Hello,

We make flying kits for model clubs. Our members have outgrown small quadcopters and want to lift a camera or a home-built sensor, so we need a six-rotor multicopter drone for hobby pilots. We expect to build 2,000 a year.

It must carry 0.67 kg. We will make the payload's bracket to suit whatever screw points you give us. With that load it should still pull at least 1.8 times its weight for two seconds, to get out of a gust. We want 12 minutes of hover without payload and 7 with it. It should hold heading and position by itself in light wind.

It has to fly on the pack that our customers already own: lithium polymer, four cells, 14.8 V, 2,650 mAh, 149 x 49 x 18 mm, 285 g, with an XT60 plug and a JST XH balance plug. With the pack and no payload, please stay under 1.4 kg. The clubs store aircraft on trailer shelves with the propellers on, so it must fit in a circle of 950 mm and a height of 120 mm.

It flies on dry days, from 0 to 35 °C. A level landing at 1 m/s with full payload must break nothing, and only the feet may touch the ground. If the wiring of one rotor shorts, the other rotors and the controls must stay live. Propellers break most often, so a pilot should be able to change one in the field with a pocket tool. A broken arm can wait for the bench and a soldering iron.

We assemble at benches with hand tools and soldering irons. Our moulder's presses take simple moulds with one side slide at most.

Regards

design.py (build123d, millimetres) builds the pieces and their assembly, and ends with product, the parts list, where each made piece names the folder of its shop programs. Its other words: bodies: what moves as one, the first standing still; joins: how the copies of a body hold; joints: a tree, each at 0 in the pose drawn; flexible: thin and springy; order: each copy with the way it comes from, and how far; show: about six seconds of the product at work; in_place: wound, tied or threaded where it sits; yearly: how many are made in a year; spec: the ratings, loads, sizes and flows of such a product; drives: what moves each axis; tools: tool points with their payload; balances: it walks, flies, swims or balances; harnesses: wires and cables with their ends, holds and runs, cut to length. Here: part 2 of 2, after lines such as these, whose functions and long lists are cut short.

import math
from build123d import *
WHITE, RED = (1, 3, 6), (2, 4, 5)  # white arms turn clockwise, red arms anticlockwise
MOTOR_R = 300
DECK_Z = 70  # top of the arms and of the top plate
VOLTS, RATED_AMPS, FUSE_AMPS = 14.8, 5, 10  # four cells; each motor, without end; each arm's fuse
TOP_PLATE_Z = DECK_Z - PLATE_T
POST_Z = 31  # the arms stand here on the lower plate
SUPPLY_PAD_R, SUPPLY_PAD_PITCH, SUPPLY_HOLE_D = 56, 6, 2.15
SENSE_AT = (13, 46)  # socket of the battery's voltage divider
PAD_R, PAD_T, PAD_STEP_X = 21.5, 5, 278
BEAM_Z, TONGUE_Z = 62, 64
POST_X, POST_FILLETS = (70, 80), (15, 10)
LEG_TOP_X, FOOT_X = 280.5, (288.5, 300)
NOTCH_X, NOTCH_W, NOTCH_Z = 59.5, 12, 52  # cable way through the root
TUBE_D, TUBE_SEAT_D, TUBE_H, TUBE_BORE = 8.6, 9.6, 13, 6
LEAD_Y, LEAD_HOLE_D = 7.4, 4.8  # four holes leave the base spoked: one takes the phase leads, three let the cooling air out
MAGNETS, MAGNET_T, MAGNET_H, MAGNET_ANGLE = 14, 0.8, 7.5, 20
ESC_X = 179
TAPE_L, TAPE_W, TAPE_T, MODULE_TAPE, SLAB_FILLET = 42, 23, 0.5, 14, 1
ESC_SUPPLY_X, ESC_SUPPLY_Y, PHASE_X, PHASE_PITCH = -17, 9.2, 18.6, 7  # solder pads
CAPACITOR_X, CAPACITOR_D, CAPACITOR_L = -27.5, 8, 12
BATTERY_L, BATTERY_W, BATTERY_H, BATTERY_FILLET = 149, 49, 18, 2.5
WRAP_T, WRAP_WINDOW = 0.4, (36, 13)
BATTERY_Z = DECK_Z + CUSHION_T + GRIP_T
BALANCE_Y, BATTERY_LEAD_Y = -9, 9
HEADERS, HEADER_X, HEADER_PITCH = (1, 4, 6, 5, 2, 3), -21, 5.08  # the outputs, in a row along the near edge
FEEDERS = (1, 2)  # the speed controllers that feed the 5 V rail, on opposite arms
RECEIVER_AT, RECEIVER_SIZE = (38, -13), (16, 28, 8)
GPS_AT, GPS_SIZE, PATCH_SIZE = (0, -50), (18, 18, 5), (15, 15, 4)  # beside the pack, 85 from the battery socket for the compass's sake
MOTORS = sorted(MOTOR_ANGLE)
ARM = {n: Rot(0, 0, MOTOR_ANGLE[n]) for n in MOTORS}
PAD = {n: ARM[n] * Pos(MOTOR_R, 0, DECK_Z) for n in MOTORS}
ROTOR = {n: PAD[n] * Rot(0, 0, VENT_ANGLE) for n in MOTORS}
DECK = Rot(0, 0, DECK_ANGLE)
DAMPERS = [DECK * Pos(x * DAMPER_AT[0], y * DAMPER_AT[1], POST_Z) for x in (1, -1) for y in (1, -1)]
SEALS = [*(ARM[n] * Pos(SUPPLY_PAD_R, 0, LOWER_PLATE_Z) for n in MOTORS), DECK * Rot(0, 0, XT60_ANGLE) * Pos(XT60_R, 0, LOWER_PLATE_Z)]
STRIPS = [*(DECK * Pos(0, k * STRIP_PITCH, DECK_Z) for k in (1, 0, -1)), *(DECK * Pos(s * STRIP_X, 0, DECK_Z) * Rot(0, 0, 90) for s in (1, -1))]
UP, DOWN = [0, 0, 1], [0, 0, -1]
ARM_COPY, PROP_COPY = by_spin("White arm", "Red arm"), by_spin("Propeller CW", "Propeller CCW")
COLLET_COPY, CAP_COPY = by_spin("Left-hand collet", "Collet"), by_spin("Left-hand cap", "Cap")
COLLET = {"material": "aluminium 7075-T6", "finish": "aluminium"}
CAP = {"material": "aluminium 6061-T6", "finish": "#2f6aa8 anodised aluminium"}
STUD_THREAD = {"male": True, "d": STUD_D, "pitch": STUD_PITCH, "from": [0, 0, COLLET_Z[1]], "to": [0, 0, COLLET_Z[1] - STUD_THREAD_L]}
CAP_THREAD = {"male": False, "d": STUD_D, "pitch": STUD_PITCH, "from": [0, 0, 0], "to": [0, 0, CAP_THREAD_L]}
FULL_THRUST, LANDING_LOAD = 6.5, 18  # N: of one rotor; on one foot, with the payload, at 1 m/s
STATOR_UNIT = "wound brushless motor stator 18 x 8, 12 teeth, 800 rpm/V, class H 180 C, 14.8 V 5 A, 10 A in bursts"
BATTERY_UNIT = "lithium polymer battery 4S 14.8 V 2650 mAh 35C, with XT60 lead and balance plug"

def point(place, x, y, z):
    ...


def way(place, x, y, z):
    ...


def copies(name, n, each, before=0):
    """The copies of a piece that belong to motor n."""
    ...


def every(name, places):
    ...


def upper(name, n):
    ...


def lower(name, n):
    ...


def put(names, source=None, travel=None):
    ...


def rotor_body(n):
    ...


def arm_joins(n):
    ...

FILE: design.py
def arm_steps(n):
    """Rotor, motor, speed controller and arm are each built aside. The shaft is pressed to a stop in a fixture, and the rotor is balanced."""
    low_washer, high_washer = copies("Thrust washer", n, 2)
    low_bearing, high_bearing = map(list, zip(copies("Bearing outer ring", n, 2), copies("Bearing inner ring", n, 2)))
    return [
        {"group": f"rotor {n}", "steps": [
            put(f"Rotor cover-{n}"), put(f"Shaft-{n}", UP, 25), put(f"Grub screw-{n}", way(ROTOR[n], 1, 0, 0), 12),
            put(f"Rotor ring-{n}", DOWN, 20), put(copies("Magnet", n, MAGNETS), DOWN, 20), put(high_washer, DOWN, 20)]},
        {"group": f"motor {n}", "steps": [
            put(f"Motor base-{n}"), put(low_bearing, DOWN, 10), put(high_bearing, UP, 10), put([f"Stator-{n}", f"Winding-{n}"], UP, 25),
            put(f"@rotor {n}", UP, 25), put(low_washer, DOWN, 10), put(f"Shaft clip-{n}", way(ROTOR[n], -1, 0, 0), 15)]},
        {"group": f"speed controller {n}", "steps": [
            put(f"ESC board-{n}"), put(f"Capacitor-{n}", DOWN, 10), put(f"Gap pad-{n}", DOWN, 10), put(f"Heat spreader-{n}", DOWN, 10),
            put(f"ESC sleeve-{n}", way(ARM[n], 1, 0, 0), 50), put(f"ESC tape-{n}", UP, 5)]},  # the sleeve goes on wide, and is then shrunk
        {"group": f"arm {n}", "steps": [
            put(ARM_COPY[n]), put(upper("Insert", n), UP, 10), put(lower("Insert", n), DOWN, 10), put(f"@motor {n}", UP, 20),
            put(copies("Motor washer", n, 4), DOWN, 15), put(copies("Motor screw", n, 4), DOWN, 15), put(f"@speed controller {n}", DOWN, 20),
            {"put": [f"Capacitor bed-{n}"], "in_place": "poured"}]},
        put(f"@arm {n}", UP, 60),
        put(lower("Frame screw", n), DOWN, 10),
    ]


# Supply rails
#   VBAT 14.8 V: battery, XT60 (30 A without end, 60 A in bursts), lower plate, and for each speed controller a 10 A fuse and two 16 AWG wires.
#     The pack gives 8 A in hover and 16 A with the whole payload. The thinnest wire behind a fuse, 20 AWG silicone, bears 12 A; five rotors land the aircraft if one opens.
#   +5V: the 3 A regulators of speed controllers 1 and 2, their signal leads, a 1 A diode for each on the flight controller, and on to receiver and satellite module.
#     The rail takes 0.2 A, and either regulator carries it alone.
#   +3V3 0.6 A: made on the flight controller, for processor, motion sensor and barometer.
# Motor n: bridge of speed controller n, three phase wires with bullets; no encoder and no brake. Colour to colour it turns anticlockwise;
#   on the white arms red and black are crossed. By its shunt the controller allows 9.2 A for 3 s, then 5 A, and stops a blocked motor; a thermistor guards its bridge.
# Throttle: header Jn of the flight controller. Receiver: J7. Satellite module and compass: J8. Battery voltage: J9.
# The pack has no protection of its own: the flight controller warns at 14 V, and the speed controllers cut back at 12.8 V.
# Stop: disarming by radio, or the receiver's failsafe; pulling the XT60 cuts the drives.
TIE_X, BREAKOUT_X, LOOM_Z = 100, 124, 58.6  # the supply loom is tied under the arm's spine
BULLET_X, MOTOR_TIE_X, PHASE_Z = 228, 265, 59.3
PHASES = (("A", "red"), ("B", "yellow"), ("C", "black"))
CROSSED = {"A": "C", "B": "B", "C": "A"}
SIGNAL_WAY = {  # over the flight controller, to its headers
    1: [(22, -36, 56), (0, -22, 61)], 2: [(-26, 40, 57)], 3: [(22, 34, 56), (0, 24, 61)],
    4: [(-27, -40, 57)], 5: [(40, 0, 57), (5, 2, 62)], 6: [(-44, -1, 57)]}
SIGNAL_LENGTH = {1: 120, 2: 100, 3: 125, 4: 100, 5: 135, 6: 95}


def arm_harnesses(n):
    on_arm = lambda *at: point(ARM[n], *at)
    outward, inward, esc, tie = way(ARM[n], 1, 0, 0), way(ARM[n], -1, 0, 0), f"ESC board-{n}", ARM_COPY[n]
    soldered = lambda ref, out: {"board": esc, "ref": ref, "out": out, "after": f"Capacitor-{n}"}  # before the sleeve is shrunk on
    header_y = (HEADERS.index(n) - 2.5) * HEADER_PITCH
    bullet = {phase: on_arm(BULLET_X, (k - 1) * PHASE_PITCH, PHASE_Z) for k, (phase, _) in enumerate(PHASES)}
    mate = lambda phase: CROSSED[phase] if n in WHITE else phase
    supply = {
        "name": f"Supply {n}", "after": lower("Frame screw", n)[0],
        "ends": {"plus": soldered("J1", inward), "minus": soldered("J2", inward), "signal": soldered("J3", inward),
                 "plate": {"board": "Lower plate-1", "ref": f"J{n}"},
                 "header": {"board": "Flight controller-1", "ref": f"J{n}", "keyed": "numbered sleeve"}},
        "holds": {"fork": {"at": on_arm(BREAKOUT_X, 0, LOOM_Z), "along": inward}, "tie": {"tie": tie, "at": on_arm(TIE_X, 0, LOOM_Z), "along": inward}},
        "runs": [["plus", 40, on_arm(ESC_X + CAPACITOR_X, -ESC_SUPPLY_Y, LOOM_Z), "fork"],
                 ["minus", 40, on_arm(ESC_X + CAPACITOR_X, ESC_SUPPLY_Y, LOOM_Z), "fork"],
                 ["signal", 45, on_arm(ESC_X + CAPACITOR_X, 0, NOTCH_Z - 1), "fork"],
                 ["fork", BREAKOUT_X - TIE_X + 0.5, "tie"],
                 {"via": ["tie", 64, on_arm(POST_X[0], 0, NOTCH_Z + 4), on_arm(SUPPLY_PAD_R + 2, 0, 45), "plate"], "cover": "twisted"},
                 ["tie", SIGNAL_LENGTH[n], on_arm(POST_X[0], 0, BEAM_Z - 1), *(point(DECK, *at) for at in SIGNAL_WAY[n]),
                  point(DECK, HEADER_X, header_y, 60), "header"]],
        "wires": [[f"ARM{n}>VBAT", "plate.1", "plus.1", "AWG16 silicone red", RATED_AMPS], ["GND", "plate.2", "minus.1", "AWG16 silicone black", RATED_AMPS],
                  [f"PWM{n}>PWM", "header.1", "signal.1", "AWG26 white", 0.01], ["GND", "header.3", "signal.3", "AWG26 black", 0.3],
                  *([[f"FEED{n}>+5V", "header.2", "signal.2", "AWG26 red", 0.3]] if n in FEEDERS else [])]}
    phases = [{
        "name": f"Phase {n}{phase}", "after": f"@speed controller {n}",
        "ends": {"pad": soldered(f"J{4 + k}", outward),
                 "socket": {"on": tie, "by": "bullet", "at": bullet[phase], "out": inward, "mates": f"Motor lead {n}.{phase}"}},
        "runs": [["pad", 15, "socket"]],
        "wires": [[f"PHASE_{phase}", "pad.1", "socket.1", f"AWG18 silicone {colour}", RATED_AMPS]]} for k, (phase, colour) in enumerate(PHASES)]
    motor = {
        "name": f"Motor lead {n}", "after": f"@speed controller {n}",
        "ends": {"motor": {"on": f"Winding-{n}", "by": "lead", "at": point(PAD[n], 0, LEAD_Y, -PAD_T), "out": DOWN, "row": outward, "pitch": 1.2},
                 **{phase: {"on": tie, "by": "bullet", "at": bullet[phase], "out": outward, "mates": f"Phase {n}{phase}.socket"} for phase, _ in PHASES}},
        "holds": {"tie": {"tie": tie, "at": on_arm(MOTOR_TIE_X, 0, PHASE_Z), "along": inward}},
        "runs": [["motor", 43, on_arm(MOTOR_R - 10, LEAD_Y, 56), on_arm(PAD_STEP_X, 6, 58), "tie"], *(["tie", 24 if phase == "B" else 26, phase] for phase, _ in PHASES)],
        "wires": [[f"PHASE_{mate(phase)}", f"motor.{k}", f"{mate(phase)}.1", f"AWG20 silicone {colour}", RATED_AMPS] for k, (phase, colour) in enumerate(PHASES, 1)]}
    return [supply, *phases, motor]


def centre_harnesses():
    on_deck = lambda *at: point(DECK, *at)
    along, across, board = way(DECK, 1, 0, 0), way(DECK, 0, -1, 0), "Flight controller-1"
    straight = lambda cores: [[net, f"unit.{k}", f"board.{k}", f"AWG28 {colour}", 0.05] for k, (net, colour) in enumerate(cores, 1)]
    return [
        {"name": "Battery lead", "after": "Battery cells-1",
         "ends": {"cells": {"on": "Battery cells-1", "by": "lead", "at": on_deck(BATTERY_L / 2 - WRAP_T, BATTERY_LEAD_Y, BATTERY_Z + BATTERY_H / 2),
                            "out": along, "row": across, "pitch": 4.8},
                  "plug": {"board": "Lower plate-1", "ref": "J7"}},
         "runs": [["cells", 92, on_deck(90, 20, 78), on_deck(92, 38, 58), on_deck(80, 44, 39), "plug"]],
         "wires": [["GND", "cells.1", "plug.1", "AWG12 silicone black", 6 * RATED_AMPS], ["VBAT", "cells.2", "plug.2", "AWG12 silicone red", 6 * RATED_AMPS]]},
        {"name": "Receiver lead", "after": "Receiver-1",
         "ends": {"unit": {"on": "Receiver-1", "by": "JST GH 3", "out": UP, "row": along,
                           "at": on_deck(RECEIVER_AT[0], RECEIVER_AT[1] - RECEIVER_SIZE[1] / 4, POST_Z + TAPE_T + RECEIVER_SIZE[2])},
                  "board": {"board": board, "ref": "J7"}},
         "runs": [{"via": ["unit", 36, on_deck(30, -16, 53), "board"], "cover": "twisted"}],
         "wires": straight([("+5V", "red"), ("PPM", "white"), ("GND", "black")])},
        {"name": "Sense lead", "after": "Receiver-1",
         "ends": {"unit": {"board": "Lower plate-1", "ref": "J8"}, "board": {"board": board, "ref": "J9"}},
         "runs": [{"via": ["unit", 40, on_deck(SENSE_AT[0], 34, 50), "board"], "cover": "twisted"}],
         "wires": straight([("VSENSE", "yellow"), ("GND", "black")])},
        {"name": "GPS lead", "after": "Receiver-1",  # long enough to plug in before the top plate goes down
         "ends": {"unit": {"on": "GPS module-1", "by": "JST GH 6", "out": way(DECK, 0, 1, 0), "row": along,
                           "at": on_deck(GPS_AT[0], GPS_AT[1] + GPS_SIZE[1] / 2, TOP_PLATE_Z - TAPE_T - PATCH_SIZE[2] - GPS_SIZE[2] / 2)},
                  "board": {"board": board, "ref": "J8"}},
         "runs": [{"via": ["unit", 105, on_deck(16, -12, 55), on_deck(14, 10, 57), "board"], "cover": "twisted"}],
         "wires": straight([("+5V", "red"), ("GPS_RX", "green"), ("GPS_TX", "yellow"), ("SCL", "white"), ("SDA", "blue"), ("GND", "black")])},
    ]


product = {
    "name": "Hexacopter",
    "yearly": 2000,
    "pieces": {
        "Lower plate": {"folder": "lower_plate", "material": "FR4", "finish": "#2c2c2e plastic"},
        "Top plate": {"folder": "top_plate", "material": "FR4", "finish": "#4a4a4a plastic"},
        "White arm": {"folder": "arm", "material": "PA6-GF30", "finish": "#f2f1ea plastic"},
        "Red arm": {"folder": "arm", "material": "PA6-GF30", "finish": "#dc1c1c plastic"},
        "Motor base": {"folder": "motor_base", "material": "aluminium 6061-T6", "finish": "#e0961a anodised aluminium"},
        "Rotor cover": {"folder": "rotor_cover", "material": "aluminium 6061-T6", "finish": "#e0961a anodised aluminium"},
        "Rotor ring": {"folder": "rotor_ring", "material": "mild steel S235", "finish": "nickel"},
        "Shaft": {"folder": "shaft", "material": "stainless steel 420", "finish": "stainless steel"},
        "Collet": {"folder": "collet", **COLLET, "threads": [STUD_THREAD]},
        "Cap": {"folder": "cap", **CAP, "threads": [CAP_THREAD]},
        # On the clockwise rotors, so that the propeller's drag tightens the cap there too
        "Left-hand collet": {"folder": "collet_left", **COLLET, "threads": [{**STUD_THREAD, "hand": "left"}]},
        "Left-hand cap": {"folder": "cap_left", **CAP, "threads": [{**CAP_THREAD, "hand": "left"}]},
        "Drive cone": {"folder": "drive_cone", "material": "aluminium 6061-T6", "finish": "aluminium"},
        "Propeller CW": {"folder": "propeller_cw", "material": "PA6-GF30", "finish": "#48484b plastic"},
        "Propeller CCW": {"folder": "propeller_ccw", "material": "PA6-GF30", "finish": "#48484b plastic"},
        "ESC board": {"folder": "esc_board", "material": "FR4", "finish": "green plastic"},
        "Heat spreader": {"folder": "heat_spreader", "material": "aluminium 1050-H14", "finish": "aluminium"},
        "Gap pad": {"folder": "gap_pad", "material": "silicone", "finish": "grey rubber"},
        "ESC tape": {"folder": "esc_tape", "material": "foam", "finish": "#b8ae48 plastic"},
        "Module tape": {"folder": "module_tape", "material": "foam", "finish": "dark grey plastic"},
        "Battery cushion": {"folder": "battery_cushion", "material": "rubber", "finish": "black rubber"},
        "Damper": {"folder": "damper", "material": "foam", "finish": "black rubber"},
        "Flight controller": {"folder": "flight_controller", "material": "FR4", "finish": "#1c1cc8 plastic"},
        "Stator": {"bought": STATOR_UNIT, "finish": "blackened steel", "material": "electrical steel M270-35A", "grams": 6.5},
        "Winding": {"bought": STATOR_UNIT, "finish": "copper", "material": "copper", "grams": 3.8},
        "Magnet": {"bought": "neodymium arc magnet N48SH 7.5 x 3.5 x 0.8", "finish": "nickel", "grams": 0.15},
        "Bearing outer ring": {"bought": "BEARING 683"},
        "Bearing inner ring": {"bought": "BEARING 683"},
        "Thrust washer": {"bought": "brass shim washer 3.1 x 4.3 x 0.5, from a set of 0.3 to 0.7", "finish": "brass", "material": "brass C260", "grams": 0.03},
        "Shaft clip": {"bought": "DIN6799 2.3"},
        # Grub, motor and frame screws go in with medium thread locker
        "Grub screw": {"bought": "ISO4026 M2x3"},
        "Motor screw": {"bought": "ISO4762 M2x8", "finish": "blackened steel"},
        "Motor washer": {"bought": "ISO7089 M2"},  # at 0.08 N m it presses the nylon with 13 MPa, and it keeps the screw's tip inside the base
        "Insert": {"bought": "INSERT M2.5x4"},
        "Frame screw": {"bought": "ISO7380 M2.5x6", "finish": "blackened steel"},
        "Joint seal": {"bought": "neutral-cure silicone sealant", "material": "silicone", "finish": "black rubber", "grams": 0.2},
        "Capacitor bed": {"bought": "polyamide hot-melt adhesive", "material": "PA6", "finish": "black plastic", "grams": 0.04},
        "Capacitor": {"bought": "axial electrolytic capacitor 220uF 25V, 8 x 12, with sleeved leads", "finish": "#10143c plastic", "grams": 1.2},
        "ESC sleeve": {"bought": "adhesive-lined heat-shrink tube 25 mm", "finish": "#dcd04e plastic", "flexible": True, "grams": 1.3},
        "Receiver": {"bought": "2.4 GHz radio receiver with PPM output and failsafe, 5 V 0.2 W", "finish": "black plastic", "grams": 5},
        "GPS module": {"bought": "GNSS module with patch antenna and compass, 5 V 0.25 W", "finish": "#3a3632 plastic", "grams": 7},
        # Pads and strips have 24.5 cm2: at 3 N/cm2 they hold the pack at 26 g upward and 13 g sideways.
        # Each is two halves, stuck to plate and cushion, which are prised apart to change the pack
        "Battery grip": {"bought": "self-adhesive nylon hook-and-loop pad 34 x 14 x 2.2", "material": "PA6", "finish": "#4a4a4a plastic", "grams": 0.5},
        "Battery strip": {"bought": "self-adhesive nylon hook-and-loop strip 40 x 7.5 x 2.2", "material": "PA6", "finish": "#4a4a4a plastic", "grams": 0.3},
        "Battery wrap": {"bought": BATTERY_UNIT, "finish": "#14a0f0 plastic", "grams": 10},
        "Battery cells": {"bought": BATTERY_UNIT, "finish": "#909090 plastic", "grams": 275},
    },
    "bodies": {"frame": ["Lower plate-1"], **{f"rotor {n}": rotor_body(n) for n in MOTORS}},
    "joins": [
        *(join for n in MOTORS for join in arm_joins(n)),
        ["Module tape-1", "Lower plate-1", "glue"], ["Receiver-1", "Module tape-1", "glue"],
        ["Module tape-2", "Top plate-1", "glue"], ["GPS module-1", "Module tape-2", "glue"],
        *([f"Battery grip-{k}", other, "glue"] for k in (1, 2) for other in ("Top plate-1", "Battery cushion-1")),
        *([strip, other, "glue"] for strip in every("Battery strip", STRIPS) for other in ("Top plate-1", "Battery cushion-1")),
        ["Battery cushion-1", "Battery wrap-1", "glue"],
        *([damper, other, "glue"] for damper in every("Damper", DAMPERS) for other in ("Lower plate-1", "Flight controller-1")),
        *([seal, "Lower plate-1", "glue"] for seal in every("Joint seal", SEALS)),
    ],
    "joints": [{"name": f"motor {n}", "type": "hinge", "on": "frame", "moves": f"rotor {n}", "at": point(PAD[n], 0, 0, TUBE_H / 2),
                "axis": UP if n in RED else DOWN} for n in MOTORS],
    # 800 rpm/V is 0.012 N m an ampere. Hover asks 0.033 N m at 3,900 rpm, and 0.051 with the whole payload.
    # speed is the controller's limit of 8,000 rpm; the propeller holds full throttle to about 6,900
    "drives": [{"joint": f"motor {n}", "by": [f"Stator-{n}", f"Rotor ring-{n}"], "rated": 0.058, "peak": 0.11, "speed": 48000, "brake": False} for n in MOTORS],
    # The payload straddles the pack, on the eight outer M2.5 inserts of the four side arms. None hangs below: a hard landing takes 21 of the 26 mm there
    "tools": [{"on": "Top plate-1", "at": [0, 0, DECK_Z], "payload_kg": 0.67}],
    "balances": True,
    "order": [
        put("Lower plate-1"),
        put(every("Damper", DAMPERS), UP, 15),
        put("Flight controller-1", UP, 15),
        put("Module tape-1", UP, 15),
        put("Receiver-1", UP, 20),
        *(step for n in MOTORS for step in arm_steps(n)),
        {"put": every("Joint seal", SEALS), "in_place": "poured"},
        {"group": "deck", "steps": [put("Top plate-1"), put("Module tape-2", DOWN, 5), put("GPS module-1", DOWN, 15)]},
        put("@deck", UP, 50),
        put([screw for n in MOTORS for screw in upper("Frame screw", n)], UP, 10),
        put([COLLET_COPY[n] for n in MOTORS], UP, 15),
        put([f"Drive cone-{n}" for n in MOTORS], UP, 15),
        put([PROP_COPY[n] for n in MOTORS], UP, 15),
        put([CAP_COPY[n] for n in MOTORS], UP, 10),
        put(["Battery grip-1", "Battery grip-2", *every("Battery strip", STRIPS)], UP, 10),
        {"group": "pack", "steps": [put("Battery cushion-1"), put(["Battery wrap-1", "Battery cells-1"], UP, 30)]},
        put("@pack", UP, 30),
    ],
    "harnesses": [*(harness for n in MOTORS for harness in arm_harnesses(n)), *centre_harnesses()],
    "show": [
        {"move": {f"motor {n}": 360 for n in MOTORS}, "seconds": 1.5},
        {"move": {f"motor {n}": 2520 for n in MOTORS}, "seconds": 2.5, "steady": True},
        {"move": {f"motor {n}": 4680 if n in RED else 3960 for n in MOTORS}, "seconds": 2, "steady": True},
    ],
    "spec": {"grams": 1230, "volts": VOLTS, "loads": [
        {"on": "Motor base-1", "newtons": FULL_THRUST, "way": UP, "at": [MOTOR_R, 0, DECK_Z]},
        {"on": ARM_COPY[1], "newtons": LANDING_LOAD, "way": UP, "at": [sum(FOOT_X) / 2, 0, 0]}]},
}
